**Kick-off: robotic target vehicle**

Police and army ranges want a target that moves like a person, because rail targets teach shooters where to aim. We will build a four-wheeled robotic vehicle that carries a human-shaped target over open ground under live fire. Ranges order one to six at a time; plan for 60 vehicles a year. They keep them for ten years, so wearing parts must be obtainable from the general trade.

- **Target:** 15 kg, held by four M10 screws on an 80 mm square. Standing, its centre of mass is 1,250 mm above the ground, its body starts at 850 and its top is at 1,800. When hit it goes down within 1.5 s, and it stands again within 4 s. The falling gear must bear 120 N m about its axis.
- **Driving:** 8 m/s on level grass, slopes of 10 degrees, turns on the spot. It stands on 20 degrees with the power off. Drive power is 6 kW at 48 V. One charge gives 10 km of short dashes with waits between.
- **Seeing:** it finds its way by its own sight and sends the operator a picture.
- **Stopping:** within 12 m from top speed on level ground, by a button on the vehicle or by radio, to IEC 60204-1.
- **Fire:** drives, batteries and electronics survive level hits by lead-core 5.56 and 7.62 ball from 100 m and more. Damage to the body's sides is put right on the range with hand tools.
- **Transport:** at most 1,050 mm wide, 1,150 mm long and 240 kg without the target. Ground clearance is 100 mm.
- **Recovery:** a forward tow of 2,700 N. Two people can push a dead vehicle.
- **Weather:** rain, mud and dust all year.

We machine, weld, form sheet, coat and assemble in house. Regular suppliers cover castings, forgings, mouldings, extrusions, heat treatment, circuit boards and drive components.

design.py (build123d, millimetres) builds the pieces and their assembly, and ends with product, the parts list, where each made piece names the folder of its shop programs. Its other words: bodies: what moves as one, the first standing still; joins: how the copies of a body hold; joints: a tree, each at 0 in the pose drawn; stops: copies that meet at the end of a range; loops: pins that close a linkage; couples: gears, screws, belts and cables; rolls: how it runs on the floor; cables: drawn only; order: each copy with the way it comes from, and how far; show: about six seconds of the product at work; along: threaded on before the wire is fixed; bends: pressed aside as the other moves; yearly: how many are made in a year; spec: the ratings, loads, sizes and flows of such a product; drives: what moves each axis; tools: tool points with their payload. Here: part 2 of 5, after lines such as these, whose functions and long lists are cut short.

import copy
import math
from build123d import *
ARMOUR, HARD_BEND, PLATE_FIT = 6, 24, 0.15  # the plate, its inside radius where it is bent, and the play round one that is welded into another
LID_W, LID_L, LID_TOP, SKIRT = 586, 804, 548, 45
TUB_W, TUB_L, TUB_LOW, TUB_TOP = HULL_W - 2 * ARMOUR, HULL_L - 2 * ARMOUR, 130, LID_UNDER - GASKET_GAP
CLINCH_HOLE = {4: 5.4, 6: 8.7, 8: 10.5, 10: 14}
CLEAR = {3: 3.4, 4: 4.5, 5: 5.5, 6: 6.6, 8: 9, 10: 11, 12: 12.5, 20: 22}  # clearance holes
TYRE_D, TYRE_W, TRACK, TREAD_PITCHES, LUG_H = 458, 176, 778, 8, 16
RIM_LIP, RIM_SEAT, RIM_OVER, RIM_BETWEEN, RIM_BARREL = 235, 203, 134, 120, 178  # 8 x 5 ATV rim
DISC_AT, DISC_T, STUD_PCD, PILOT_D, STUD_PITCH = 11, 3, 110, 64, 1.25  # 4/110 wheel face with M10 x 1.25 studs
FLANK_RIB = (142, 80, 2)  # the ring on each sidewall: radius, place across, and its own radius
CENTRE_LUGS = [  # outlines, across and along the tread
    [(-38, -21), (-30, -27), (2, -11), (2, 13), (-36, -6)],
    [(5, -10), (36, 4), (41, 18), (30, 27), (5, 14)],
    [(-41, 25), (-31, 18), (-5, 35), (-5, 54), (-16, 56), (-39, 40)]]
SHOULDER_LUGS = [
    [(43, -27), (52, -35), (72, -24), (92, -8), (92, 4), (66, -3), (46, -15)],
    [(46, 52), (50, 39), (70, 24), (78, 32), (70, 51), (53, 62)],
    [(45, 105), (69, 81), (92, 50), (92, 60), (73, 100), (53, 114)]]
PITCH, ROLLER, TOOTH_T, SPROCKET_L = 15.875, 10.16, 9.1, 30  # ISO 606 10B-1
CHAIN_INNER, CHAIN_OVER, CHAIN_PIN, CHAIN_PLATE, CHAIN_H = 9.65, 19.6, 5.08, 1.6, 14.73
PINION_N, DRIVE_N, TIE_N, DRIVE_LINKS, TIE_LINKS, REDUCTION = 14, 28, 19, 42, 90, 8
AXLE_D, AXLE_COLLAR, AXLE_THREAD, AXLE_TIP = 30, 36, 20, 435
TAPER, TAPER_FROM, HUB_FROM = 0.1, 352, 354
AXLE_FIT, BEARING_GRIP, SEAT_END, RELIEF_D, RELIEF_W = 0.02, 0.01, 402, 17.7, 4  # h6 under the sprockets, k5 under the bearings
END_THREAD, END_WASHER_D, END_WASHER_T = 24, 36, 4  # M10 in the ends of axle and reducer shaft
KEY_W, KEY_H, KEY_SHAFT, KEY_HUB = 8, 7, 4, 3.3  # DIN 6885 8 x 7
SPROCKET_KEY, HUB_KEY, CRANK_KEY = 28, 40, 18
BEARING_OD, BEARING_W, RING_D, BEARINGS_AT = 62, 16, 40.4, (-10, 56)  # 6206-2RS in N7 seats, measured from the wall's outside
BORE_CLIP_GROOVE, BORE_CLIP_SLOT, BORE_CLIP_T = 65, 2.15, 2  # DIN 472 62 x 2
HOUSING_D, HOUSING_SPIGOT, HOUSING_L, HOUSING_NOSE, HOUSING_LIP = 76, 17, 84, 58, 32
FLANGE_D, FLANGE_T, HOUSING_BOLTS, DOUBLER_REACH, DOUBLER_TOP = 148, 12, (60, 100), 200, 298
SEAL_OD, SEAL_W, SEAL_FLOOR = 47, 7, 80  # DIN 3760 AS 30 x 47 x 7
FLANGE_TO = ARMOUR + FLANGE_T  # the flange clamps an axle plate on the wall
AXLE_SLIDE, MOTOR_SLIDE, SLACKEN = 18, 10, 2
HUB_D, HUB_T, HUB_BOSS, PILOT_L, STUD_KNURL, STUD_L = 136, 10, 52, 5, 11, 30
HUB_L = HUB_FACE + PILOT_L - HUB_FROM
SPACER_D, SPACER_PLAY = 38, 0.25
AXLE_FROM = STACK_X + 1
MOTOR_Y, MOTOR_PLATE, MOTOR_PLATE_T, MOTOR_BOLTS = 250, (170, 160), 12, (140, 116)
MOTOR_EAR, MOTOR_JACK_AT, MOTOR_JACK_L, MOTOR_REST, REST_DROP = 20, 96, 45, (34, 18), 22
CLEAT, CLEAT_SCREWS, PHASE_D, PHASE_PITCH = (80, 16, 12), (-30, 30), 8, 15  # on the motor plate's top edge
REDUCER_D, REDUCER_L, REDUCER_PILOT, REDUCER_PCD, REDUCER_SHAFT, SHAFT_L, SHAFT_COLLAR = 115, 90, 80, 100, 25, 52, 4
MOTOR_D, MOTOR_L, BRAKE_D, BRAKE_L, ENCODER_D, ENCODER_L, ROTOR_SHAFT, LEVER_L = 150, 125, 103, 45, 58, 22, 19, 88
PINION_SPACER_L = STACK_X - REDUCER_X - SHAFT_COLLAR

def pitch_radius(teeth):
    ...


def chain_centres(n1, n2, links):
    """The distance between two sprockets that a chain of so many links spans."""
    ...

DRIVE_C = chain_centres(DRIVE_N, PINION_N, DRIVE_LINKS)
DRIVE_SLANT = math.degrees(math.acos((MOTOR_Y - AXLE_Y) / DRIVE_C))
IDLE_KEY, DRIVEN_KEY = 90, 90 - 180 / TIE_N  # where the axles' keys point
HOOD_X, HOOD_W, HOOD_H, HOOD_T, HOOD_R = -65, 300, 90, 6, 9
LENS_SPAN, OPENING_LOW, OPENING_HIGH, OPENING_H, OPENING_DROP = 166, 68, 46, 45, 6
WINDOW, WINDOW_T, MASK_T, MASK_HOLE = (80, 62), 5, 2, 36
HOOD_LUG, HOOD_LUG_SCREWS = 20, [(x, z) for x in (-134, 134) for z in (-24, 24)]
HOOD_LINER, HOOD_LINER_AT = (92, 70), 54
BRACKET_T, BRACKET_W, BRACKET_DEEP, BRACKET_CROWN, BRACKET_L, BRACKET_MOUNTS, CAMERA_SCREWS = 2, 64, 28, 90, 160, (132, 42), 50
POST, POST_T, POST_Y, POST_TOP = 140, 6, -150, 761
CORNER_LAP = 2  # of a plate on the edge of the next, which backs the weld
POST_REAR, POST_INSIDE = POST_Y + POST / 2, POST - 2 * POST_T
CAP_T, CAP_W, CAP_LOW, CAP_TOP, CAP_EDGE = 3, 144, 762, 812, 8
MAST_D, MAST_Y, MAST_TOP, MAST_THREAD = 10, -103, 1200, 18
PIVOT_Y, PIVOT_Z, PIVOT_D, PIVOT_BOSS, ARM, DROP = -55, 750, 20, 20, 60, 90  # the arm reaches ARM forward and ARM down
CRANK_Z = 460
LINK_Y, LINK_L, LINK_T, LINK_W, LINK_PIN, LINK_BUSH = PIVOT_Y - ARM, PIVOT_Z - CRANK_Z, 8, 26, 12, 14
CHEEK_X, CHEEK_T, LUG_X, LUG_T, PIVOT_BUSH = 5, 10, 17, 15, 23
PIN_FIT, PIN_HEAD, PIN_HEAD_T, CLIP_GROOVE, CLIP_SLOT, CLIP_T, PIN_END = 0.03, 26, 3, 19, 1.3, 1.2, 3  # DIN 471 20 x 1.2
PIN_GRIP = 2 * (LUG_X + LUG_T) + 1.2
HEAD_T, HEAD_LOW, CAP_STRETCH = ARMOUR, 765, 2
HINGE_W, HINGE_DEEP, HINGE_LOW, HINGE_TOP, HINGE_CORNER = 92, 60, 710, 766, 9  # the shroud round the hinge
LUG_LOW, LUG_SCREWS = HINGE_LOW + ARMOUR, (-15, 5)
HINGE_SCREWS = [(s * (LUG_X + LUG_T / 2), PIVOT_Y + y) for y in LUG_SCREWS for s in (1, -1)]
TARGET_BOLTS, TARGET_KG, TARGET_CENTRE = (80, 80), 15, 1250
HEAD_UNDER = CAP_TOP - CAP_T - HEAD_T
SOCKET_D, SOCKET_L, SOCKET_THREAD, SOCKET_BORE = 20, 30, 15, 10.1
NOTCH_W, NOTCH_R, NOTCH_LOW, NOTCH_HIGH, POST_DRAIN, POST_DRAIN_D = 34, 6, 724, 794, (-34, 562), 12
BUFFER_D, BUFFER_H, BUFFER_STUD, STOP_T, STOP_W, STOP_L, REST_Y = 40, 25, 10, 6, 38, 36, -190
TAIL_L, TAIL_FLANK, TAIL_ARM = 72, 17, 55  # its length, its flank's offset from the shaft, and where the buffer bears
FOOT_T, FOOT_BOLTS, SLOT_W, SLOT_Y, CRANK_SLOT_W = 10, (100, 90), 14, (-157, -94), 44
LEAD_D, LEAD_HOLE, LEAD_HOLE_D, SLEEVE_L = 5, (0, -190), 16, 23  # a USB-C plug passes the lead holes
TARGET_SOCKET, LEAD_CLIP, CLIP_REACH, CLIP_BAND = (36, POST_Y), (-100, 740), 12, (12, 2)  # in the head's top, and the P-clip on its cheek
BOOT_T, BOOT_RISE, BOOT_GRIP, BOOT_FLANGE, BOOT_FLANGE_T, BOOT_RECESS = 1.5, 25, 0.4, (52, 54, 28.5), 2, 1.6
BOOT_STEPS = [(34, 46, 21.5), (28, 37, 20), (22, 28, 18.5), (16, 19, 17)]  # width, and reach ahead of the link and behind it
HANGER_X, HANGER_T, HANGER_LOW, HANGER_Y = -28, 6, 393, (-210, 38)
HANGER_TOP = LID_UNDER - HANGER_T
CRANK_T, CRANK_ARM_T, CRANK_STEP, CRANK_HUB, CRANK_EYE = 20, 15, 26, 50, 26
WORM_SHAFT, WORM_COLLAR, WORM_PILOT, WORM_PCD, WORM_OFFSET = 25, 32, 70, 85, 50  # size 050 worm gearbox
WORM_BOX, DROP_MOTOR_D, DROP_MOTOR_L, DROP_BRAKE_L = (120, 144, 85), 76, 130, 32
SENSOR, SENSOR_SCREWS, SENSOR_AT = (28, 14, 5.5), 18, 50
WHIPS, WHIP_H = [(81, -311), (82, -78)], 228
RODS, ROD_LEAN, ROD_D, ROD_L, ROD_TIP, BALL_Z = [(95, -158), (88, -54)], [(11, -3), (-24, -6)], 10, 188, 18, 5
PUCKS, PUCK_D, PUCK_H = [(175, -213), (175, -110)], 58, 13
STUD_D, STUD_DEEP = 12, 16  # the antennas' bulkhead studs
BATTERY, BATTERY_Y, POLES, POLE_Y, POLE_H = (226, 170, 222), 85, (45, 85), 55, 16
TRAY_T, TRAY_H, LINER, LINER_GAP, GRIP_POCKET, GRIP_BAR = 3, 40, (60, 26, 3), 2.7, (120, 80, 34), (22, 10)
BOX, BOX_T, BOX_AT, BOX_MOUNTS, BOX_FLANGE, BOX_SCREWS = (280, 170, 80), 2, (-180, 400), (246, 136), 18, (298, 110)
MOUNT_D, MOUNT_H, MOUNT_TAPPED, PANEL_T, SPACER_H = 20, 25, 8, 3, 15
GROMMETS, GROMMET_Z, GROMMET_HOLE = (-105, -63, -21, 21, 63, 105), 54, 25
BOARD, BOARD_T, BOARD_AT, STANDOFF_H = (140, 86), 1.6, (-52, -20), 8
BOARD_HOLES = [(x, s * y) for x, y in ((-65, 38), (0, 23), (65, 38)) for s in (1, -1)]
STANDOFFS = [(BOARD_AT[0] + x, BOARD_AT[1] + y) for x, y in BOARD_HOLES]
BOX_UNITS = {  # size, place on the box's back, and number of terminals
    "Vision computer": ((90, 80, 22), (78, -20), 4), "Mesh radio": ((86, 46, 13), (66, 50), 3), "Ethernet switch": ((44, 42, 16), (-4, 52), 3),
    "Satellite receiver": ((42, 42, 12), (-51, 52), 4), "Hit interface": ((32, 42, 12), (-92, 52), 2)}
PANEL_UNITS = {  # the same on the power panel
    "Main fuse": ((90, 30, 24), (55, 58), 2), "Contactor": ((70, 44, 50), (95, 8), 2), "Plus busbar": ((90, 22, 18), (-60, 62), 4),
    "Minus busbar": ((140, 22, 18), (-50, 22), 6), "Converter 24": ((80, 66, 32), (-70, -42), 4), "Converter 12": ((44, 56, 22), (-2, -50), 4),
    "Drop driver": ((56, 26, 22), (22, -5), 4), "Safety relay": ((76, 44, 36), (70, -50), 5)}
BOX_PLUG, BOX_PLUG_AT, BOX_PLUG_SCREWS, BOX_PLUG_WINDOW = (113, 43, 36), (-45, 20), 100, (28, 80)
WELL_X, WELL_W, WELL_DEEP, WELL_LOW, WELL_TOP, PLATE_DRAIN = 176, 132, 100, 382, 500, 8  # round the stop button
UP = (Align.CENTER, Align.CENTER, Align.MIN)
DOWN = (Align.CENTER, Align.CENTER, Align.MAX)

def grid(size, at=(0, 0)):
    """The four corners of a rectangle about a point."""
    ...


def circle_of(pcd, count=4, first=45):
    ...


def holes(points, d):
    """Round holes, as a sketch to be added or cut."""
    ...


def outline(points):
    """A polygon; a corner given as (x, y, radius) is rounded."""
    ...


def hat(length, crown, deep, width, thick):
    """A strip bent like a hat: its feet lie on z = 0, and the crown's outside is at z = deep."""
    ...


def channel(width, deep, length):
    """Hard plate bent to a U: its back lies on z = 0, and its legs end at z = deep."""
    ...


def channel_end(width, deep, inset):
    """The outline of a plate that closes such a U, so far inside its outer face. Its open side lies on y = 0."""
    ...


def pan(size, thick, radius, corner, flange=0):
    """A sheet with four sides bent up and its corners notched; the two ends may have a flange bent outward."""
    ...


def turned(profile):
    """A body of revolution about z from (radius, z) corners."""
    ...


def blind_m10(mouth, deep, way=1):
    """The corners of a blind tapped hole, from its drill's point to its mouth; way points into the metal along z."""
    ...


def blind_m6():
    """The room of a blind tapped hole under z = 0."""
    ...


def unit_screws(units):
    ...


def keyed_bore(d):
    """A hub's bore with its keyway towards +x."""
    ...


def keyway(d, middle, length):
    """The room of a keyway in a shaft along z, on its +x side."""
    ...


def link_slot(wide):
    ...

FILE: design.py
def make_hood_lug():
    high = HOOD_H - 2 * HOOD_T - 0.4
    with BuildPart() as lug:
        with BuildSketch():
            RectangleRounded(HOOD_LUG, high, HOOD_R - HOOD_T)
            add(holes([(0, z) for _, z in HOOD_LUG_SCREWS[:2]], 6), mode=Mode.SUBTRACT)  # tapped M6
        extrude(amount=ARMOUR)
    return lug.part


def make_hood_liner():
    """Hard plate inside each end of the shell, beside the camera."""
    with BuildPart() as liner:
        with BuildSketch():
            RectangleRounded(*HOOD_LINER, 3)
        extrude(amount=ARMOUR)
    return liner.part


def make_hood_back():
    with BuildPart() as back:
        with BuildSketch():
            RectangleRounded(HOOD_W, HOOD_H, HOOD_R)
            add(holes(HOOD_LUG_SCREWS + grid(BRACKET_MOUNTS), CLEAR[6]), mode=Mode.SUBTRACT)
        extrude(amount=ARMOUR)
    return back.part


def make_window():
    with BuildPart() as window:
        with BuildSketch():
            RectangleRounded(*WINDOW, 6)
        extrude(amount=WINDOW_T)
    return window.part


def make_window_gasket():  # it also shades the lens
    with BuildPart() as gasket:
        with BuildSketch():
            RectangleRounded(*WINDOW, 6)
            with Locations((0, OPENING_DROP)):
                Circle(MASK_HOLE / 2, mode=Mode.SUBTRACT)
        extrude(amount=MASK_T)
    return gasket.part


def make_camera_bracket():
    with BuildPart() as bracket:
        add(hat(BRACKET_L, BRACKET_CROWN, BRACKET_DEEP, BRACKET_W, BRACKET_T))
        with Locations(*grid(BRACKET_MOUNTS)):
            Hole(CLEAR[6] / 2)
        with Locations((CAMERA_SCREWS / 2, 0), (-CAMERA_SCREWS / 2, 0)):
            Hole(CLEAR[4] / 2)
    return bracket.part


# ================================================================ post and target drop
POST_H, POST_MIDDLE, POST_FACE = POST_TOP - LID_TOP, (POST_TOP + LID_TOP) / 2, POST_INSIDE + 2 * CORNER_LAP


def make_post_front():
    """The post's front and rear lap on the edges of its two sides, and are welded to them from top to bottom."""
    with BuildPart() as front:
        Box(POST_FACE, POST_H, POST_T, align=UP)
    return front.part


def make_post_side():
    with BuildPart() as side:
        Box(POST_INSIDE, POST_H, POST_T, align=UP)
    return side.part


def make_post_rear():
    with BuildPart() as rear:
        Box(POST_FACE, POST_H, POST_T, align=UP)
        with BuildSketch():
            with Locations((0, POST_H / 2)):  # for the head's cheeks
                RectangleRounded(NOTCH_W, 2 * (POST_TOP - NOTCH_LOW), NOTCH_R)
            add(holes([(POST_DRAIN[0], POST_DRAIN[1] - POST_MIDDLE)], POST_DRAIN_D))
        extrude(amount=POST_T, mode=Mode.SUBTRACT)
    return rear.part


def round_link(wide, ahead, behind, radius, link_y=0):
    """An oblong round the link, seen from above."""
    with BuildSketch() as oblong:
        with Locations((0, link_y + (behind - ahead) / 2)):
            RectangleRounded(wide, ahead + behind, radius)
    return oblong.sketch


FOOT_SIDE = POST_INSIDE - 2 * PLATE_FIT


def boot_recess():
    return round_link(BOOT_FLANGE[0] + 1, BOOT_FLANGE[1] + 0.5, BOOT_FLANGE[2] + 8, 5.5, LINK_Y - POST_Y)


def foot_blank():
    with BuildPart() as blank:
        with BuildSketch():
            RectangleRounded(FOOT_SIDE, FOOT_SIDE, 1)
            add(round_link(BOOT_STEPS[0][0] + 1, BOOT_STEPS[0][1] + 0.5, BOOT_STEPS[0][2] + 0.5, 4.5, LINK_Y - POST_Y), mode=Mode.SUBTRACT)
            add(holes(grid(FOOT_BOLTS), 10), mode=Mode.SUBTRACT)  # tapped M10
            add(holes([(LEAD_HOLE[0], LEAD_HOLE[1] - POST_Y)], LEAD_HOLE_D), mode=Mode.SUBTRACT)
        extrude(amount=FOOT_T)
    return blank.part


def make_post_foot():
    """It closes the post's floor, and squeezes the boot's flange on to the lid all round."""
    with BuildPart() as foot:
        add(foot_blank())
        extrude(boot_recess(), BOOT_RECESS, (0, 0, 1), mode=Mode.SUBTRACT)
    return foot.part


def boot_body(inset):
    with BuildPart() as body:
        for k, (wide, ahead, behind) in enumerate(BOOT_STEPS):
            high = (k + 1) * BOOT_RISE - (2 * inset if k == len(BOOT_STEPS) - 1 else inset)
            extrude(round_link(wide - 2 * inset, ahead - inset, behind - inset, 4 - inset), high, (0, 0, 1))
    return body.part


def boot_outside():
    with BuildPart() as body:
        add(boot_body(0))
        extrude(round_link(*BOOT_FLANGE, 5), BOOT_FLANGE_T, (0, 0, 1))
    return body.part


def make_link_boot():
    """Its flange is clamped under the post's foot. The link slides in its lip, and its steps fold as the link swings forward."""
    with BuildPart() as boot:
        add(boot_outside())
        add(boot_body(BOOT_T), mode=Mode.SUBTRACT)
        Box(LINK_T - BOOT_GRIP, LINK_W - BOOT_GRIP, LINK_L, mode=Mode.SUBTRACT)
    return boot.part


def pivot_lug_blank():
    wall, low = POST_REAR - PIVOT_Y, LUG_LOW - PIVOT_Z
    with BuildPart() as blank:
        with BuildSketch():
            Circle(PIVOT_BOSS)
            add(outline([(wall, 6), (wall, low), (PIVOT_BOSS, low, 6), (PIVOT_BOSS, 0), (0, 6)]))
            Circle(PIVOT_BUSH / 2, mode=Mode.SUBTRACT)  # H7
        extrude(amount=LUG_T)
    return blank.part


def make_pivot_lug():  # about the pivot: x rearward, y up
    with BuildPart() as lug:
        add(pivot_lug_blank())
        with Locations(*[Pos(x, LUG_LOW - PIVOT_Z, LUG_T / 2) * Rot(90, 0, 0) for x in LUG_SCREWS]):  # for the hinge's shroud
            add(blind_m6(), mode=Mode.SUBTRACT)
    return lug.part


def make_hinge_shroud():
    """It covers the pin, its bushes and its circlip from both sides and the rear. The head swings over its top."""
    top = (HINGE_TOP - HINGE_LOW) / 2
    with BuildPart() as shroud:
        add(channel(HINGE_W, HINGE_DEEP, 2 * top))
        with BuildSketch(Plane.YZ):  # room for the cap's rim
            add(outline([(top, HINGE_DEEP - HINGE_CORNER), (top, HINGE_DEEP), (top - HINGE_CORNER, HINGE_DEEP)]))
        extrude(amount=HINGE_W, both=True, mode=Mode.SUBTRACT)
    return shroud.part


def make_shroud_floor():
    with BuildPart() as floor:
        with BuildSketch():
            add(channel_end(HINGE_W, HINGE_DEEP, ARMOUR + PLATE_FIT))
            add(holes([(x, y - POST_REAR) for x, y in HINGE_SCREWS], CLEAR[6]), mode=Mode.SUBTRACT)
            add(holes([(0, HINGE_DEEP - ARMOUR - PLATE_DRAIN - 2)], PLATE_DRAIN), mode=Mode.SUBTRACT)
        extrude(amount=ARMOUR)
    return floor.part


SHELF_REACH = REST_Y - (POST_Y - POST / 2 + POST_T)


def make_buffer_shelf():
    """One is welded in the post, under the head, and one on the hanger, under the crank's tail."""
    with BuildPart() as shelf:
        with BuildSketch():
            add(outline([(-28, -SHELF_REACH), (28, -SHELF_REACH), (22, BUFFER_D / 2, 8), (-22, BUFFER_D / 2, 8)]))
            Circle(4, mode=Mode.SUBTRACT)  # tapped M8
        extrude(amount=STOP_T)
    return shelf.part


REST_Z = POST_TOP  # the head's stop lies on its buffer at this height
CLIP_HOLE = (LEAD_CLIP[0] - CLIP_REACH - PIVOT_Y, LEAD_CLIP[1] - PIVOT_Z)
SET_SCREW_SEAT = 22  # the flat over the pivot


def make_head_cheek():  # about the pivot: x rearward, y up
    top, mast, front = HEAD_UNDER - PIVOT_Z, MAST_Y - PIVOT_Y, REST_Y - STOP_L / 2 - PIVOT_Y
    rest, gap, wall = REST_Z + STOP_T - PIVOT_Z, SOCKET_D / 2 + 2, POST_REAR - POST_T - PIVOT_Y - 4
    corners = [(0, -PIVOT_BOSS), (PIVOT_BOSS, -PIVOT_BOSS, PIVOT_BOSS - 2), (PIVOT_BOSS, SET_SCREW_SEAT, 14), (-16, SET_SCREW_SEAT, 6), (wall + 5, 36, 5), (wall + 5, top),
               (mast + gap, top), (mast + gap, top - SOCKET_L - 4, 3), (mast - gap, top - SOCKET_L - 4, 3), (mast - gap, top), (front, top, 8), (front, rest), (front + STOP_L + 6, rest, 10),
               (-ARM - 6, -ARM - 15, 12), (wall, -ARM - 15, 12), (wall, -PIVOT_BOSS, 3)]
    with BuildPart() as cheek:
        with BuildSketch():
            add(outline(corners))
            Circle(PIVOT_D / 2, mode=Mode.SUBTRACT)  # H7
            add(holes([(-ARM, -ARM)], LINK_PIN), mode=Mode.SUBTRACT)  # H7
            add(holes([CLIP_HOLE], 4), mode=Mode.SUBTRACT)  # tapped M4
        extrude(amount=CHEEK_T)
        with Locations(Pos(0, 0, CHEEK_T / 2) * Rot(-90, 0, 0)):  # tapped M5, for the set screw on the pin
            Cylinder(2.5, 2 * PIVOT_BOSS, align=UP, mode=Mode.SUBTRACT)
    return cheek.part


def make_stop_plate():
    with BuildPart() as stop:
        with BuildSketch():
            RectangleRounded(STOP_W, STOP_L, 8)
        extrude(amount=STOP_T)
    return stop.part


HEAD_SOCKET_HOLE = (TARGET_SOCKET[0], POST_Y - TARGET_SOCKET[1])
HEAD_INSIDE, HEAD_H, HEAD_MIDDLE = CAP_W - 2 * CAP_T + CAP_STRETCH - 2 * HEAD_T, HEAD_UNDER - HEAD_LOW, (HEAD_UNDER + HEAD_LOW) / 2
HEAD_FACE = HEAD_INSIDE + 2 * CORNER_LAP
HEAD_REAR_W = (HEAD_FACE - NOTCH_W) / 2


def make_head_pan():  # lies on its back
    """The pan's flat floor is the head's top. It laps on the edges of the walls that are welded round it."""
    with BuildPart() as head:
        with BuildSketch():
            Rectangle(HEAD_FACE, HEAD_FACE)
            add(holes([(0, POST_Y - MAST_Y), *grid(TARGET_BOLTS)], CLEAR[10]), mode=Mode.SUBTRACT)
            add(holes([HEAD_SOCKET_HOLE], 16), mode=Mode.SUBTRACT)  # tapped M16 x 1.5
        extrude(amount=HEAD_T)
    return head.part


def make_head_front():
    with BuildPart() as front:
        Box(HEAD_FACE, HEAD_H, HEAD_T, align=UP)
    return front.part


def make_head_side():
    with BuildPart() as side:
        Box(HEAD_INSIDE, HEAD_H, HEAD_T, align=UP)
    return side.part


def make_head_rear():
    """The cheeks pass between two of these."""
    with BuildPart() as rear:
        Box(HEAD_REAR_W, HEAD_H, HEAD_T, align=UP)
    return rear.part


SOCKET_OUTSIDE = [(SOCKET_D / 2 - 0.5, SOCKET_L), (SOCKET_D / 2, SOCKET_L - 0.5), (SOCKET_D / 2, 0)]


def make_head_socket():
    """One holds the mast, and four take the target's bolts. Its plain mouth keeps the mast's bending off the thread."""
    with BuildPart() as socket:
        add(turned([(SOCKET_BORE / 2, SOCKET_L), *SOCKET_OUTSIDE, (MAST_D / 2, 0), (MAST_D / 2, SOCKET_THREAD), (SOCKET_BORE / 2, SOCKET_THREAD)]))  # tapped M10
    return socket.part


MAST_LOW = HEAD_UNDER - SOCKET_L


def make_mast():
    with BuildPart() as mast:
        Cylinder(MAST_D / 2, MAST_TOP - MAST_LOW, align=UP)  # M10 at its foot
        chamfer(mast.edges().filter_by(GeomType.CIRCLE), 1)
    return mast.part


def cap_body(inset):
    with BuildPart() as body:
        Box(CAP_W - 2 * inset, CAP_W - 2 * inset, CAP_TOP - CAP_LOW - inset, align=UP)
        fillet(body.edges() - body.edges().group_by(Axis.Z)[0], CAP_EDGE - inset)
    return body.part


def make_post_cap():
    """A weather cap that is stretched over the head; it is pulled off when a target is bolted on."""
    with BuildPart() as cap:
        add(cap_body(0))
        add(cap_body(CAP_T), mode=Mode.SUBTRACT)
        with Locations((0, MAST_Y - POST_Y)):
            Hole(MAST_D / 2 + 0.2)
        with Locations((0, CAP_W / 2, 0)):  # for the cheeks
            Box(NOTCH_W, 4 * CAP_T, NOTCH_HIGH - CAP_LOW, align=UP, mode=Mode.SUBTRACT)
    return cap.part


PIN_R, PIN_TIP = (PIVOT_D - PIN_FIT) / 2, PIN_GRIP + CLIP_SLOT + PIN_END
PIN_OUTSIDE = [(PIN_R - 1, PIN_TIP), (PIN_R, PIN_TIP - 1), (PIN_R, 0), (PIN_HEAD / 2, 0), (PIN_HEAD / 2, 0.5 - PIN_HEAD_T), (PIN_HEAD / 2 - 0.5, -PIN_HEAD_T)]


def make_pivot_pin():
    with BuildPart() as pin:
        add(turned([(0, PIN_TIP), *PIN_OUTSIDE, (0, -PIN_HEAD_T)]))
        with BuildSketch(Plane.XY.offset(PIN_GRIP)):  # the circlip's groove
            Circle(PIVOT_D)
            Circle(CLIP_GROOVE / 2, mode=Mode.SUBTRACT)
        extrude(amount=CLIP_SLOT, mode=Mode.SUBTRACT)
    return pin.part


def make_link():
    ends = [(0, 0), (0, LINK_L)]
    with BuildPart() as link:
        with BuildSketch():
            with Locations((0, LINK_L / 2)):
                SlotCenterToCenter(LINK_L, LINK_W, rotation=90)
            add(holes(ends, LINK_BUSH), mode=Mode.SUBTRACT)  # H7
        extrude(amount=LINK_T)
    return link.part


THROW, CRANK_RAISED = ARM * math.sqrt(2), 225  # the crank points forward and down


def make_crank():
    """Its tail stands upright under the raised target, and lies level on its buffer under the dropped one."""
    lean = math.asin((CRANK_HUB - CRANK_EYE) / 2 / THROW)
    flank = [(x + d / 2 * math.sin(lean), d / 2 * math.cos(lean)) for x, d in ((0, CRANK_HUB), (THROW, CRANK_EYE))]
    with BuildPart() as crank:
        with BuildSketch():
            Circle(CRANK_HUB / 2)
            add(holes([(THROW, 0)], CRANK_EYE))
            add(outline(flank + [(x, -y) for x, y in flank[::-1]]))
            add(outline([(0, -TAIL_FLANK), (TAIL_L, -TAIL_FLANK, 4), (TAIL_L, 0, 6), (0, CRANK_HUB / 2 - 3)]), rotation=DROP - CRANK_RAISED)
            add(keyed_bore(WORM_SHAFT), mode=Mode.SUBTRACT)  # H7
            add(holes([(THROW, 0)], 10), mode=Mode.SUBTRACT)  # tapped M10
        extrude(amount=CRANK_T)
        with Locations((CRANK_STEP, 0, CRANK_ARM_T)):  # the arm is thinner than the hub, and the link passes over it
            Box(THROW, CRANK_HUB, CRANK_T, align=(Align.MIN, Align.CENTER, Align.MIN), mode=Mode.SUBTRACT)
    return crank.part


SENSORS = [Pos(-SENSOR_AT, s * SENSOR_AT) * Rot(0, 0, s * 45) for s in (-1, 1)]  # beside the crank at its two ends of travel
SENSOR_HOLES = [tuple((place * Pos(u, 0)).position)[:2] for place in SENSORS for u in (-SENSOR_SCREWS / 2, SENSOR_SCREWS / 2)]


def make_hanger():  # about the crank's axis: x rearward, y up
    top, low, front, rear = HANGER_TOP - CRANK_Z, HANGER_LOW - CRANK_Z, HANGER_Y[0] + 8 - PIVOT_Y, HANGER_Y[1] - 8 - PIVOT_Y
    with BuildPart() as hanger:
        with BuildSketch():
            add(outline([(front, top), (front, top - 20, 10), (-SENSOR_AT - 22, low, 15), (rear, low, 15), (rear, top)]))
            Circle(WORM_PILOT / 2 + 0.25, mode=Mode.SUBTRACT)
            add(holes(circle_of(WORM_PCD), CLEAR[8]), mode=Mode.SUBTRACT)
            add(holes(SENSOR_HOLES, 3), mode=Mode.SUBTRACT)  # tapped M3
        extrude(amount=HANGER_T)
    return hanger.part


def make_hanger_top():
    wide = FOOT_BOLTS[0] / 2 + 14
    with BuildPart() as top:
        with BuildSketch():
            add(outline([(-wide, HANGER_Y[0], 6), (wide, HANGER_Y[0], 6), (wide, POST_REAR - 8, 6), (HANGER_X + 16, HANGER_Y[1], 6), (-wide, HANGER_Y[1], 6)]))
            add(holes(grid(FOOT_BOLTS, (0, POST_Y)), CLEAR[10]), mode=Mode.SUBTRACT)
            add(holes([LEAD_HOLE], LEAD_HOLE_D), mode=Mode.SUBTRACT)
            add(link_slot(CRANK_SLOT_W), mode=Mode.SUBTRACT)  # the crank's eye rises into it
        extrude(amount=HANGER_T)
    return top.part


# ================================================================ wheel drives: z points outward, keyways lie towards +x
JOURNAL_R, RING_R = (AXLE_D - AXLE_FIT) / 2, (AXLE_D + BEARING_GRIP) / 2


def taper_r(x):
    return JOURNAL_R - (x - TAPER_FROM) * TAPER / 2


SEAT_R = taper_r(SEAT_END - 1)
JOURNAL_L, RELIEF_AT, AXLE_L = TAPER_FROM - AXLE_FROM, SEAT_END - AXLE_FROM, AXLE_TIP - AXLE_FROM  # from the inner end
RINGS_AT = [TUB_W / 2 + z - AXLE_FROM for z in BEARINGS_AT]
COLLAR_FROM, COLLAR_TO = RINGS_AT[0] + BEARING_W, RINGS_AT[1]
AXLE_INNER = [(JOURNAL_R - 1, 0), (JOURNAL_R, 1), (JOURNAL_R, RINGS_AT[0] - 1), (RING_R, RINGS_AT[0]), (RING_R, COLLAR_FROM), (AXLE_COLLAR / 2, COLLAR_FROM)]
AXLE_OUTER = [(AXLE_THREAD / 2 - 1.5, AXLE_L), (AXLE_THREAD / 2, AXLE_L - 1.5), (AXLE_THREAD / 2, RELIEF_AT), (SEAT_R - 1, RELIEF_AT), (SEAT_R, RELIEF_AT - 1),
              (JOURNAL_R, JOURNAL_L), (JOURNAL_R, COLLAR_TO + BEARING_W + 1), (RING_R, COLLAR_TO + BEARING_W), (RING_R, COLLAR_TO), (AXLE_COLLAR / 2, COLLAR_TO)]
INNER_KEYWAY = 2 * SPROCKET_L + KEY_W / 2 - 1  # open to the inner end, so that the keys slide in through the sprockets
HUB_KEY_AT = (HUB_FROM + SEAT_END) / 2
HUB_KEY_D = 2 * taper_r(HUB_KEY_AT)  # the key lies parallel to the axis

def make_axle():
    """Its collar lies between the two bearings. It goes into its housing outer end first, so that only the ground journal meets the seal's lip."""
    with BuildPart() as axle:
        add(turned([*blind_m10(0, END_THREAD), *AXLE_INNER, *AXLE_OUTER[::-1], (0, AXLE_L)]))
        with BuildSketch(Plane.XY.offset(RELIEF_AT)):  # relief of the M20 x 1.5 thread
            Circle(AXLE_THREAD)
            Circle(RELIEF_D / 2, mode=Mode.SUBTRACT)
        extrude(amount=RELIEF_W, mode=Mode.SUBTRACT)
        add(keyway(AXLE_D, 0, 2 * INNER_KEYWAY), mode=Mode.SUBTRACT)
        add(keyway(HUB_KEY_D, HUB_KEY_AT - AXLE_FROM, HUB_KEY), mode=Mode.SUBTRACT)
    return axle.part


FLANGE_FRONT, PILOT_R = HUB_L - PILOT_L, (PILOT_D - 0.2) / 2
FLANGE_BACK = FLANGE_FRONT - HUB_T
HUB_BACK = [(HUB_BOSS / 2 - 1, 0), (HUB_BOSS / 2, 1), (HUB_BOSS / 2, FLANGE_BACK, 4), (HUB_D / 2 - 1, FLANGE_BACK), (HUB_D / 2, FLANGE_BACK + 1), (HUB_D / 2, FLANGE_FRONT - 1)]
HUB_FRONT = [(PILOT_R - 1, HUB_L), (PILOT_R, HUB_L - 1), (PILOT_R, FLANGE_FRONT), (HUB_D / 2 - 1, FLANGE_FRONT), (HUB_D / 2, FLANGE_FRONT - 1)]
HUB_INSIDE = [(taper_r(HUB_FROM) + 0.5, 0), (taper_r(HUB_FROM + 0.5), 0.5), (taper_r(HUB_FROM + HUB_L), HUB_L)]


def make_hub():
    """It overhangs the taper's small end, so that the nut bears on it alone."""
    with BuildPart() as hub:
        add(turned([*HUB_BACK, *HUB_FRONT[-2::-1], *HUB_INSIDE[::-1]]))
        with BuildSketch():
            Rectangle(HUB_KEY_D / 2 + KEY_HUB, KEY_W, align=(Align.MIN, Align.CENTER))
            add(holes(circle_of(STUD_PCD), STUD_KNURL))
        extrude(amount=HUB_L, mode=Mode.SUBTRACT)
    return hub.part


BARREL_R, BORE_R, BORE_FLOOR = HOUSING_D / 2, (BEARING_OD - BEARING_GRIP) / 2, BEARINGS_AT[1] + BEARING_W
HOUSING_BACK = [(BARREL_R - 1, -HOUSING_SPIGOT), (BARREL_R, 1 - HOUSING_SPIGOT), (BARREL_R, ARMOUR), (FLANGE_D / 2 - 0.5, ARMOUR), (FLANGE_D / 2, ARMOUR + 0.5), (FLANGE_D / 2, FLANGE_TO - 0.5)]
HOUSING_FRONT = [(HOUSING_NOSE / 2, HOUSING_L), (BARREL_R, HOUSING_L - 9), (BARREL_R, FLANGE_TO, 4), (FLANGE_D / 2 - 0.5, FLANGE_TO), (FLANGE_D / 2, FLANGE_TO - 0.5)]
HOUSING_INSIDE = [(BORE_R + 0.5, -HOUSING_SPIGOT), (BORE_R, 1 - HOUSING_SPIGOT), (BORE_R, BORE_FLOOR), (SEAL_OD / 2 + 0.3, BORE_FLOOR), (SEAL_OD / 2, BORE_FLOOR + 1), (SEAL_OD / 2, SEAL_FLOOR),
                  (HOUSING_LIP / 2, SEAL_FLOOR), (HOUSING_LIP / 2, HOUSING_L)]
BORE_CLIP_AT = BEARINGS_AT[0] - BORE_CLIP_SLOT


def flange_slots():
    with BuildSketch() as slots:
        with Locations(*grid(HOUSING_BOLTS)):
            SlotCenterToCenter(AXLE_SLIDE, CLEAR[10])
    return slots.sketch


def make_axle_housing():
    """Both bearings and the seal lie in one bore; warmed to 80 C, it lets the bearings slide in. Its spigot lies in the side wall, and its nose keeps grass off the seal."""
    with BuildPart() as housing:
        add(turned([*HOUSING_BACK, *HOUSING_FRONT[-2::-1], *HOUSING_INSIDE[::-1]]))
        with Locations((0, 0, BORE_CLIP_AT)):  # the circlip's groove
            Cylinder(BORE_CLIP_GROOVE / 2, BORE_CLIP_SLOT, align=UP, mode=Mode.SUBTRACT)
        extrude(flange_slots(), FLANGE_TO, (0, 0, 1), mode=Mode.SUBTRACT)
    return housing.part


def sleeve(shaft, length):
    with BuildPart() as ring:
        Cylinder(SPACER_D / 2, length, align=UP)
        chamfer(ring.edges().filter_by(GeomType.CIRCLE), 0.5)
        Hole((shaft + SPACER_PLAY) / 2)
    return ring.part


def make_axle_spacer():
    return sleeve(AXLE_D, SPROCKET_L)


def make_pinion_spacer():
    return sleeve(REDUCER_SHAFT, PINION_SPACER_L)


MOTOR_BORE = REDUCER_PILOT + 0.05


def motor_plate_blank():
    x, y, ear = MOTOR_PLATE[0] / 2, MOTOR_PLATE[1] / 2, MOTOR_EAR / 2
    with BuildPart() as plate:
        with BuildSketch():
            add(outline([(-x, -y, 12), (x, -y, 12), (x, -ear, 3), (x + MOTOR_EAR, -ear, 3), (x + MOTOR_EAR, ear, 3), (x, ear, 3), (x, y, 12), (-x, y, 12)]))
            Circle(MOTOR_BORE / 2, mode=Mode.SUBTRACT)
            add(holes(circle_of(REDUCER_PCD), CLEAR[10]), mode=Mode.SUBTRACT)
            with Locations(*grid(MOTOR_BOLTS)):
                SlotCenterToCenter(MOTOR_SLIDE, CLEAR[10], rotation=90, mode=Mode.SUBTRACT)
        extrude(amount=MOTOR_PLATE_T)
    return plate.part


PLATE_EDGE = Pos(0, MOTOR_PLATE[1] / 2, MOTOR_PLATE_T / 2) * Rot(-90, 0, 0)


def make_motor_plate():
    """A jack screw in its ear lifts the gearmotor in the slots. The cleat on its top edge takes the phase leads along."""
    with BuildPart() as plate:
        add(motor_plate_blank())
        with Locations(Pos(MOTOR_JACK_AT, 0, MOTOR_PLATE_T / 2) * Rot(90, 0, 0)):
            Hole(3)  # tapped M6
        with Locations(*[PLATE_EDGE * Pos(x, 0) for x in CLEAT_SCREWS]):
            add(blind_m6(), mode=Mode.SUBTRACT)
    return plate.part


# ================================================================ electrics that the shop makes
def make_electronics_box():
    with BuildPart() as box:
        add(pan(BOX, BOX_T, BOX_T, 3 * BOX_T, BOX_FLANGE))
        with BuildSketch():
            add(holes(grid(BOX_MOUNTS), CLEAR[6]))
            add(holes(unit_screws(BOX_UNITS), CLEAR[3]))
            add(holes(STANDOFFS, 4.2))
            add(holes(grid(BOX_SCREWS), CLINCH_HOLE[4]))
        extrude(amount=BOX[2], mode=Mode.SUBTRACT)
        with BuildSketch(Plane.XZ):
            add(holes([(x, GROMMET_Z) for x in GROMMETS], GROMMET_HOLE))
        extrude(amount=-BOX[1], mode=Mode.SUBTRACT)
    return box.part


BOX_PLUG_HOLES = [(BOX_PLUG_AT[0], BOX_PLUG_AT[1] + s * BOX_PLUG_SCREWS / 2) for s in (1, -1)]


def make_box_lid():
    with BuildPart() as lid:
        with BuildSketch():
            RectangleRounded(BOX[0] + 2 * BOX_FLANGE, BOX[1], 5)
            add(holes(grid(BOX_SCREWS) + BOX_PLUG_HOLES, CLEAR[4]), mode=Mode.SUBTRACT)
            with Locations(BOX_PLUG_AT):
                RectangleRounded(*BOX_PLUG_WINDOW, 4, mode=Mode.SUBTRACT)
            with Locations((BOX_UNITS["Vision computer"][1][0], 0)):  # cooling slots over the computer
                with GridLocations(12, 0, 7, 1):
                    SlotOverall(110, 5, rotation=90, mode=Mode.SUBTRACT)
        extrude(amount=BOX_T)
    return lid.part


def make_power_panel():
    with BuildPart() as panel:
        with BuildSketch():
            RectangleRounded(*BOX[:2], 6)
            add(holes(grid(BOX_MOUNTS), CLEAR[6]), mode=Mode.SUBTRACT)
            add(holes(unit_screws(PANEL_UNITS), CLEAR[4]), mode=Mode.SUBTRACT)
        extrude(amount=PANEL_T)
    return panel.part


def make_control_board():
    with BuildPart() as board:
        with BuildSketch():
            Rectangle(*BOARD)
            add(holes(BOARD_HOLES, 3.2), mode=Mode.SUBTRACT)
        extrude(amount=BOARD_T)
    return board.part


# ================================================================ bought: wheels
def tyre_section(bead, flank):
    """A section, the same on both sides: straight from the bead, then in arcs over the crown."""
    half = [bead[-1], *flank]
    curve = half + [(r, -z) for r, z in half[-2::-1]]
    with BuildSketch() as section:
        with BuildLine():
            Polyline(*[(r, -z) for r, z in bead[::-1]], *bead)
            for k in range(0, len(curve) - 1, 2):
                ThreePointArc(*curve[k:k + 3])
        make_face()
    return section.sketch


def make_tyre():
    r, side, seat, flange = TYRE_D / 2, TYRE_W / 2, RIM_SEAT / 2, RIM_BETWEEN / 2
    crown = r - LUG_H
    with BuildPart() as tread:  # the room that the lugs fill
        with BuildSketch(Plane.XZ):
            add(tyre_section([(152, side - 2)], [(190, side - 3), (219, side - 32), (r, 0)]))
        revolve(axis=Axis.Z)
    lugs = []
    for corners in CENTRE_LUGS + SHOULDER_LUGS:
        middle = sum(v for _, v in corners) / len(corners)
        deep, lean = (LUG_H + 14, 7) if corners in CENTRE_LUGS else (78, 2)
        for hand in (1, -1):  # the other hand follows half a pitch later
            with BuildPart() as lug:
                with BuildSketch(Plane.YZ.offset(r + 1)):
                    add(outline([(middle - v, hand * z) for z, v in corners]))
                extrude(amount=-deep)
                draft(lug.faces().filter_by(Axis.X, reverse=True), Plane.YZ.offset(r + 1), lean)
                add(tread.part, mode=Mode.INTERSECT)
            turn = (hand - 1) * 90 / TREAD_PITCHES - math.degrees(middle / r)
            lugs += [copy.deepcopy(lug.part).rotate(Axis.Z, turn + k * 360 / TREAD_PITCHES) for k in range(TREAD_PITCHES)]
    with BuildPart() as tyre:
        with BuildSketch(Plane.XZ):
            bead = [(seat, flange), (RIM_LIP / 2 + 0.5, flange), (RIM_LIP / 2 + 0.5, RIM_OVER / 2), (RIM_LIP / 2 + 6, RIM_OVER / 2 + 5)]
            add(tyre_section(bead, [(165, side - 5), (201, side - 30), (crown, 0)]))
            with Locations((crown, 0)):  # the thin rib that ties the centre lugs
                Rectangle(12, 3)
            with Locations(*[(FLANK_RIB[0], s * FLANK_RIB[1]) for s in (1, -1)]):
                Circle(FLANK_RIB[2])
        revolve(axis=Axis.Z)
        add(lugs)
    return tyre.part


def make_rim():
    lip, seat, over, flange, barrel = RIM_LIP / 2, RIM_SEAT / 2, RIM_OVER / 2, RIM_BETWEEN / 2, RIM_BARREL / 2
    half = [(barrel + DISC_T, flange - 22), (seat, flange - 16), (seat, flange), (lip, flange), (lip, over, 3), (seat - 3, over - 2, 14), (barrel, flange - 16, 14)]
    with BuildPart() as rim:
        add(turned(half + [(p[0], -p[1], *p[2:]) for p in half[::-1]]))
        with BuildSketch(Plane.XY.offset(DISC_AT)):
            Circle(barrel + 1)
            Circle(PILOT_D / 2, mode=Mode.SUBTRACT)
            add(holes(circle_of(STUD_PCD), CLEAR[10]), mode=Mode.SUBTRACT)
        extrude(amount=DISC_T)
        with Locations(Rot(0, 0, 20) * Pos(barrel + 1, 0, DISC_AT + 16) * Rot(0, -50, 0)):  # the valve that it was filled through
            Cylinder(5, 14, align=UP)
            Cylinder(4, 30, align=UP)
    return rim.part


def make_wheel_stud():  # the knurl is a plain band; its teeth stand 0.3 over the hole
    with BuildPart() as stud:
        add(turned([(0, -HUB_T - 4), (8, -HUB_T - 4), (8, -HUB_T), (STUD_KNURL / 2 + 0.02, -HUB_T), (STUD_KNURL / 2 + 0.02, -2), (5, -1),
                    (5, STUD_L - HUB_T - 1), (4, STUD_L - HUB_T), (0, STUD_L - HUB_T)]))
    return stud.part


# ================================================================ bought: drive parts
def make_bearing():
    """The outer ring, drawn with its balls and two seals."""
    bore, land, r = RING_D / 2 + 0.05, 27, BEARING_OD / 2
    with BuildPart() as outer:
        add(turned([(bore, 0.6), (land, 0.6), (land, 0), (r, 0, 1), (r, BEARING_W, 1), (land, BEARING_W), (land, BEARING_W - 0.6), (bore, BEARING_W - 0.6)]))
    return outer.part


def make_bearing_ring():
    with BuildPart() as ring:
        add(turned([(AXLE_D / 2, 0, 1), (RING_D / 2, 0), (RING_D / 2, BEARING_W), (AXLE_D / 2, BEARING_W, 1)]))
    return ring.part


def make_bore_clip():  # DIN 472
    outer = BORE_CLIP_GROOVE / 2
    with BuildPart() as ring:
        with BuildSketch():
            Circle(outer)
            with Locations((0, -1.1)):
                Circle(outer - 4.4, mode=Mode.SUBTRACT)
            with Locations((0, 4.2 - outer)):
                RectangleRounded(18, 7.3, 1)
            Circle(outer, mode=Mode.INTERSECT)
            Rectangle(8.1, 2 * outer, align=(Align.CENTER, Align.MAX), mode=Mode.SUBTRACT)
            add(holes([(6.5, 5 - outer), (-6.5, 5 - outer)], 2.5), mode=Mode.SUBTRACT)
        extrude(amount=BORE_CLIP_T)
    return ring.part


def make_shaft_seal():
    r, out = AXLE_D / 2, SEAL_OD / 2
    with BuildPart() as seal:
        add(turned([(r, 0.3), (r + 1.6, 0), (out - 0.6, 0), (out, 0.7), (out, SEAL_W - 0.7), (out - 0.6, SEAL_W), (out - 2.2, SEAL_W), (out - 2.2, 2), (r + 2.1, 2),
                    (r + 2.5, SEAL_W - 0.4), (r + 1.6, SEAL_W - 0.4), (r, 5), (r + 1.4, 1.6), (r, 0.7)]))
    return seal.part


def make_sprocket(teeth, bore, hub):
    """The teeth's width is centred on z = 0, the hub points along +z, and a tooth gap and the keyway point along +x."""
    p, seat = pitch_radius(teeth), 0.52 * ROLLER
    tip, span, flare = p + 0.22 * PITCH, math.radians(58), math.radians(38)
    end = (p - seat * math.cos(span), seat * math.sin(span))
    out = (end[0] + ROLLER * math.cos(flare) * 0.75, end[1] + ROLLER * math.sin(flare) * 0.4)
    with BuildSketch() as gap:
        with BuildLine():
            ThreePointArc(end, (p - seat, 0), (end[0], -end[1]))
            Polyline((end[0], -end[1]), (out[0], -out[1]), (tip + 1, -out[1]), (tip + 1, out[1]), out, end)
        make_face()
    with BuildPart() as sprocket:
        with BuildSketch():
            Circle(tip)
            with PolarLocations(0, teeth):
                add(gap.sketch, mode=Mode.SUBTRACT)
        extrude(amount=TOOTH_T / 2, both=True)
        Cylinder(hub / 2, SPROCKET_L - TOOTH_T / 2, align=UP)
        with BuildSketch():
            add(keyed_bore(bore))
        extrude(amount=SPROCKET_L, both=True, mode=Mode.SUBTRACT)
    return sprocket.part


def chain_pins(n1, n2, links, gap):
    """The pins of a chain round a sprocket at the origin, which has a tooth gap at that angle, and a second one on +x."""
    r1, r2, centres = pitch_radius(n1), pitch_radius(n2), chain_centres(n1, n2, links)
    a = math.asin((r1 - r2) / centres)
    run, wrap, slant = centres * math.cos(a) / PITCH, n2 * (0.5 - a / math.pi), math.degrees(a)
    start = round((90 - slant - gap) * n1 / 360, 6) % 1
    pins = []
    for s in (start + k for k in range(links)):
        if s < run:
            pins.append(Vector(r1 * math.sin(a), r1 * math.cos(a)) + Vector(math.cos(a), -math.sin(a)) * s * PITCH)
        elif s < run + wrap:
            pins.append(Vector(centres, 0) + Vector(0, r2).rotate(Axis.Z, -slant - (s - run) * 360 / n2))
        elif s < 2 * run + wrap:
            pins.append(Vector(centres + r2 * math.sin(a), -r2 * math.cos(a)) - Vector(math.cos(a), math.sin(a)) * (s - run - wrap) * PITCH)
        else:
            pins.append(Vector(0, -r1).rotate(Axis.Z, slant - (s - 2 * run - wrap) * 360 / n1))
    return pins


TIE_PINS = chain_pins(TIE_N, TIE_N, TIE_LINKS, IDLE_KEY)
DRIVE_PINS = chain_pins(DRIVE_N, PINION_N, DRIVE_LINKS, DRIVEN_KEY - DRIVE_SLANT)
PINION_KEY = DRIVE_SLANT + next(math.degrees(math.atan2(p.Y, p.X - DRIVE_C)) for p in DRIVE_PINS if p.X > DRIVE_C + pitch_radius(PINION_N) - 5)


def make_chain(pins):
    links = [Location((p + q) / 2, (0, 0, math.degrees(math.atan2(q.Y - p.Y, q.X - p.X)))) for p, q in zip(pins, pins[1:] + pins[:1])]
    with BuildPart() as chain:
        for layer, low in enumerate((CHAIN_INNER / 2, CHAIN_INNER / 2 + CHAIN_PLATE + 0.2)):  # inner and outer plates
            with BuildSketch(Plane.XY.offset(low), Plane.XY.offset(-low - CHAIN_PLATE)):
                with Locations(*links[layer::2]):
                    SlotCenterToCenter(PITCH, CHAIN_H)
            extrude(amount=CHAIN_PLATE)
        with Locations(*pins):
            Cylinder(ROLLER / 2, CHAIN_INNER)
            Cylinder(CHAIN_PIN / 2, CHAIN_OVER)
    return chain.part


def make_key(length, round_ends=True):
    with BuildPart() as key:
        with BuildSketch():
            if round_ends:
                SlotOverall(length, KEY_W)
            else:
                Rectangle(length, KEY_W)
        extrude(amount=KEY_H)
        chamfer(key.faces().sort_by(Axis.Z)[0].edges() + key.faces().sort_by(Axis.Z)[-1].edges(), 0.3)
    return key.part


# The gearmotor's face lies on z = 0 and its shaft points along +z.
ROTOR_FROM, ROTOR_TO = -REDUCER_L + 30, -REDUCER_L - MOTOR_L - BRAKE_L - ENCODER_L + 4
PINION_KEY_AT = SHAFT_L - 0.5 - SPROCKET_KEY / 2


def make_reducer():
    with BuildPart() as reducer:
        add(turned([(20.1, 4), (REDUCER_PILOT / 2 - 0.5, 4), (REDUCER_PILOT / 2, 3.5), (REDUCER_PILOT / 2, 0), (REDUCER_D / 2 - 1, 0), (REDUCER_D / 2, -1), (REDUCER_D / 2, -24),
                    (REDUCER_D / 2 - 2, -24), (REDUCER_D / 2 - 2, 24 - REDUCER_L), (REDUCER_D / 2, 24 - REDUCER_L), (REDUCER_D / 2, 10 - REDUCER_L), (MOTOR_D / 2 - 5, 8 - REDUCER_L),
                    (MOTOR_D / 2 - 5, -REDUCER_L), (ROTOR_SHAFT / 2 + 0.1, -REDUCER_L), (ROTOR_SHAFT / 2 + 0.1, ROTOR_FROM), (20.1, ROTOR_FROM)]))
        with Locations(*circle_of(REDUCER_PCD)):
            Cylinder(5, 16, align=DOWN, mode=Mode.SUBTRACT)
    return reducer.part


def make_reducer_shaft():
    r = REDUCER_SHAFT / 2
    with BuildPart() as shaft:
        add(turned([(0, ROTOR_FROM + 0.5), (20, ROTOR_FROM + 0.5), (20, SHAFT_COLLAR), (r, SHAFT_COLLAR), (r, SHAFT_L - 1), (r - 1, SHAFT_L), (5, SHAFT_L), (5, SHAFT_L - END_THREAD), (0, SHAFT_L - END_THREAD)]))
        add(keyway(REDUCER_SHAFT, SHAFT_L, 2 * (SPROCKET_KEY + 0.5) + KEY_W), mode=Mode.SUBTRACT)
    return shaft.part


def make_motor():
    front, back, r = -REDUCER_L, -REDUCER_L - MOTOR_L, MOTOR_D / 2
    fins = [(radius, front - 18 - 10 * k - dz) for k in range(9) for radius, dz in ((r, 0), (r - 6, 0), (r - 6, 6), (r, 6))]
    with BuildPart() as motor:
        add(turned([(ROTOR_SHAFT / 2 + 0.1, front), (r - 2, front), (r, front - 2), *fins, (r, back + 4), (r - 4, back), (ROTOR_SHAFT / 2 + 0.1, back), (ROTOR_SHAFT / 2 + 0.1, back + 20),
                    (40.5, back + 20), (40.5, front - 20), (ROTOR_SHAFT / 2 + 0.1, front - 20)]))
        with Locations((0, r - 8, front - 35)):  # terminal box
            Box(56, 26, 50, align=(Align.CENTER, Align.MIN, Align.CENTER))
    return motor.part


def make_rotor():
    front, back, r = -REDUCER_L - 22, -REDUCER_L - MOTOR_L + 22, ROTOR_SHAFT / 2
    with BuildPart() as rotor:
        add(turned([(0, ROTOR_FROM), (r, ROTOR_FROM), (r, front), (40, front), (40, back), (r, back), (r, ROTOR_TO), (0, ROTOR_TO)]))
    return rotor.part


def make_brake():
    front, r, bore = -REDUCER_L - MOTOR_L, BRAKE_D / 2, ROTOR_SHAFT / 2 + 0.1
    with BuildPart() as brake:
        add(turned([(bore, front), (r, front), (r, front - 7), (r - 8, front - 7), (r - 8, front - 14), (r, front - 14), (r, front - BRAKE_L + 1), (r - 1, front - BRAKE_L), (bore, front - BRAKE_L)]))
        with Locations(Pos(0, 0, front - 34) * Rot(90, 0, 0)):  # the release lever, which a Bowden cable pulls
            Cylinder(4, LEVER_L + 6, align=UP)
        with Locations((0, 0, front - 4)):  # the stop for that cable's sheath
            Box(16, LEVER_L + 8, 4, align=(Align.CENTER, Align.MAX, Align.CENTER))
        with Locations((0, -LEVER_L, front - 4)):
            Cylinder(1, 30, align=DOWN)
        Hole(bore)
    return brake.part


def make_encoder():
    front, bore = -REDUCER_L - MOTOR_L - BRAKE_L, ROTOR_SHAFT / 2 + 0.1
    with BuildPart() as encoder:
        add(turned([(bore, front), (ENCODER_D / 2, front), (ENCODER_D / 2, front - ENCODER_L, 3), (0, front - ENCODER_L), (0, ROTOR_TO - 1), (bore, ROTOR_TO - 1)]))
    return encoder.part


# The worm gearmotor's face lies on z = 0, its shaft points along +z and its motor along +x.
WORM_SEAT = -CHEEK_X - CRANK_ARM_T - (HANGER_X - HANGER_T)  # from the face to the shoulder that the crank sits on
WORM_TIP = WORM_SEAT + CRANK_T - 0.5


def make_worm_gearmotor():
    length, high, wide = WORM_BOX
    with BuildPart() as unit:
        with BuildSketch():
            with Locations((0, length / 2 - high / 2)):
                RectangleRounded(length, high, 14)
        extrude(amount=-wide)
        with Locations(Pos(length / 2, -WORM_OFFSET, -wide / 2) * Rot(0, 90, 0)):
            Cylinder(DROP_MOTOR_D / 2 - 6, 12, align=UP)
            with Locations((0, 0, 12)):
                Cylinder(DROP_MOTOR_D / 2, DROP_MOTOR_L - 12, align=UP)
        Cylinder(WORM_PILOT / 2, 3, align=UP)
        Cylinder(WORM_COLLAR / 2 + 0.05, 2 * (wide - 10), mode=Mode.SUBTRACT)
        with Locations(*circle_of(WORM_PCD)):
            Cylinder(4, 16, align=DOWN, mode=Mode.SUBTRACT)
    return unit.part


def make_drop_brake():
    with BuildPart() as brake:
        with Locations(Pos(WORM_BOX[0] / 2 + DROP_MOTOR_L, -WORM_OFFSET, -WORM_BOX[2] / 2) * Rot(0, 90, 0)):
            r = DROP_MOTOR_D / 2
            add(turned([(0, 0), (r, 0), (r, 4), (r - 6, 4), (r - 6, 9.5), (r, 9.5), (r, DROP_BRAKE_L - 1), (r - 1, DROP_BRAKE_L), (0, DROP_BRAKE_L)]))
    return brake.part


def make_worm_shaft():
    tip = WORM_TIP
    with BuildPart() as shaft:
        add(turned([(0, 11 - WORM_BOX[2]), (WORM_COLLAR / 2, 11 - WORM_BOX[2]), (WORM_COLLAR / 2, WORM_SEAT), (WORM_SHAFT / 2, WORM_SEAT), (WORM_SHAFT / 2, tip - 0.5),
                    (WORM_SHAFT / 2 - 0.5, tip), (4, tip), (4, tip - 18), (0, tip - 18)]))
        add(keyway(WORM_SHAFT, tip, 2 * CRANK_KEY + KEY_W), mode=Mode.SUBTRACT)
    return shaft.part


def make_bush(bore, outside, length, flange, thick):
    with BuildPart() as bush:
        add(turned([(bore / 2, thick), (flange / 2, thick), (flange / 2, 0), (outside / 2, 0), (outside / 2, thick - length + 0.8), (outside / 2 - 0.4, thick - length), (bore / 2, thick - length)]))
    return bush.part


def make_buffer():
    with BuildPart() as buffer:
        add(turned([(0, -BUFFER_STUD), (4, -BUFFER_STUD), (4, 0), (BUFFER_D / 2, 0), (BUFFER_D / 2, BUFFER_H, 2), (0, BUFFER_H)]))
    return buffer.part


def make_rubber_mount():
    with BuildPart() as mount:
        add(turned([(3, 0), (MOUNT_D / 2, 0), (MOUNT_D / 2, 2), (MOUNT_D / 2 - 1, MOUNT_H / 2), (MOUNT_D / 2, MOUNT_H - 2), (MOUNT_D / 2, MOUNT_H), (3, MOUNT_H), (3, MOUNT_H - MOUNT_TAPPED),
                    (0, MOUNT_H - MOUNT_TAPPED), (0, MOUNT_TAPPED), (3, MOUNT_TAPPED)]))
    return mount.part


# ================================================================ bought: antennas, standing on z = 0
def antenna_stud():
    return [(0, -STUD_DEEP - 6), (3, -STUD_DEEP - 6), (3, -STUD_DEEP), (STUD_D / 2, -STUD_DEEP), (STUD_D / 2, 0)]


def make_whip():
    with BuildPart() as whip:
        add(turned([*antenna_stud(), (8, 0), (8, 6), (6.5, 8), (6, 36), (2.4, 52), (2.4, WHIP_H - 24), (4, WHIP_H - 23), (4, WHIP_H, 3), (0, WHIP_H)]))
    return whip.part


def make_rod_base():
    with BuildPart() as base:
        add(turned([*antenna_stud(), (8, 0), (8, BALL_Z - 1, 1), (0, BALL_Z - 1)]))
        with Locations((0, 0, BALL_Z)):
            Sphere(ROD_D / 2, mode=Mode.SUBTRACT)
    return base.part


def make_rod():  # about its swivel's centre
    with BuildPart() as rod:
        with BuildSketch(Plane.XZ):
            with BuildLine():
                CenterArc((0, 0), ROD_D / 2, -90, 90)
                Polyline((ROD_D / 2, 0), (ROD_D / 2 - 0.6, 3), (ROD_D / 2, 8), (ROD_D / 2, ROD_L - 5), (0, ROD_L - 5), (0, -ROD_D / 2))
            make_face()
        revolve(axis=Axis.Z)
    return rod.part


def make_rod_cap():
    with BuildPart() as cap:
        add(turned([(0, ROD_L - 5), (ROD_D / 2, ROD_L - 5), (ROD_D / 2, ROD_L - ROD_TIP), (ROD_D / 2 + 0.8, ROD_L - ROD_TIP), (ROD_D / 2 + 0.8, ROD_L, 4), (0, ROD_L)]))
    return cap.part


def make_puck():
    with BuildPart() as puck:
        add(turned([*antenna_stud(), (PUCK_D / 2, 0), (PUCK_D / 2, 4), (PUCK_D / 2 - 5, PUCK_H - 1, 6), (0, PUCK_H)]))
        with Locations((PUCK_D / 2 - 3, 0, 0)):
            Cylinder(8, 6, align=UP)
    return puck.part


# ================================================================ bought: electrics, standing on z = 0
def make_battery():
    with BuildPart() as pack:
        Box(*BATTERY, align=UP)
        fillet(pack.edges(), 5)
        with Locations((0, 0, BATTERY[2])):  # a sunk carrying handle
            Box(*GRIP_POCKET, align=DOWN, mode=Mode.SUBTRACT)
            Box(GRIP_POCKET[0], *GRIP_BAR, align=DOWN)
        with Locations(*[(x, POLE_Y, BATTERY[2]) for x in POLES]):
            Cylinder(11, POLE_H - 10, align=UP)
            Cylinder(4, POLE_H, align=UP)
    return pack.part


CONTROLLER_POLES = [(-60 + 30 * k, 30) for k in range(5)]  # U, V, W, minus, plus
CONTROLLER_PLUGS = [(-45 + 45 * k, -28) for k in range(3)]  # motor sensors, CAN in, CAN out
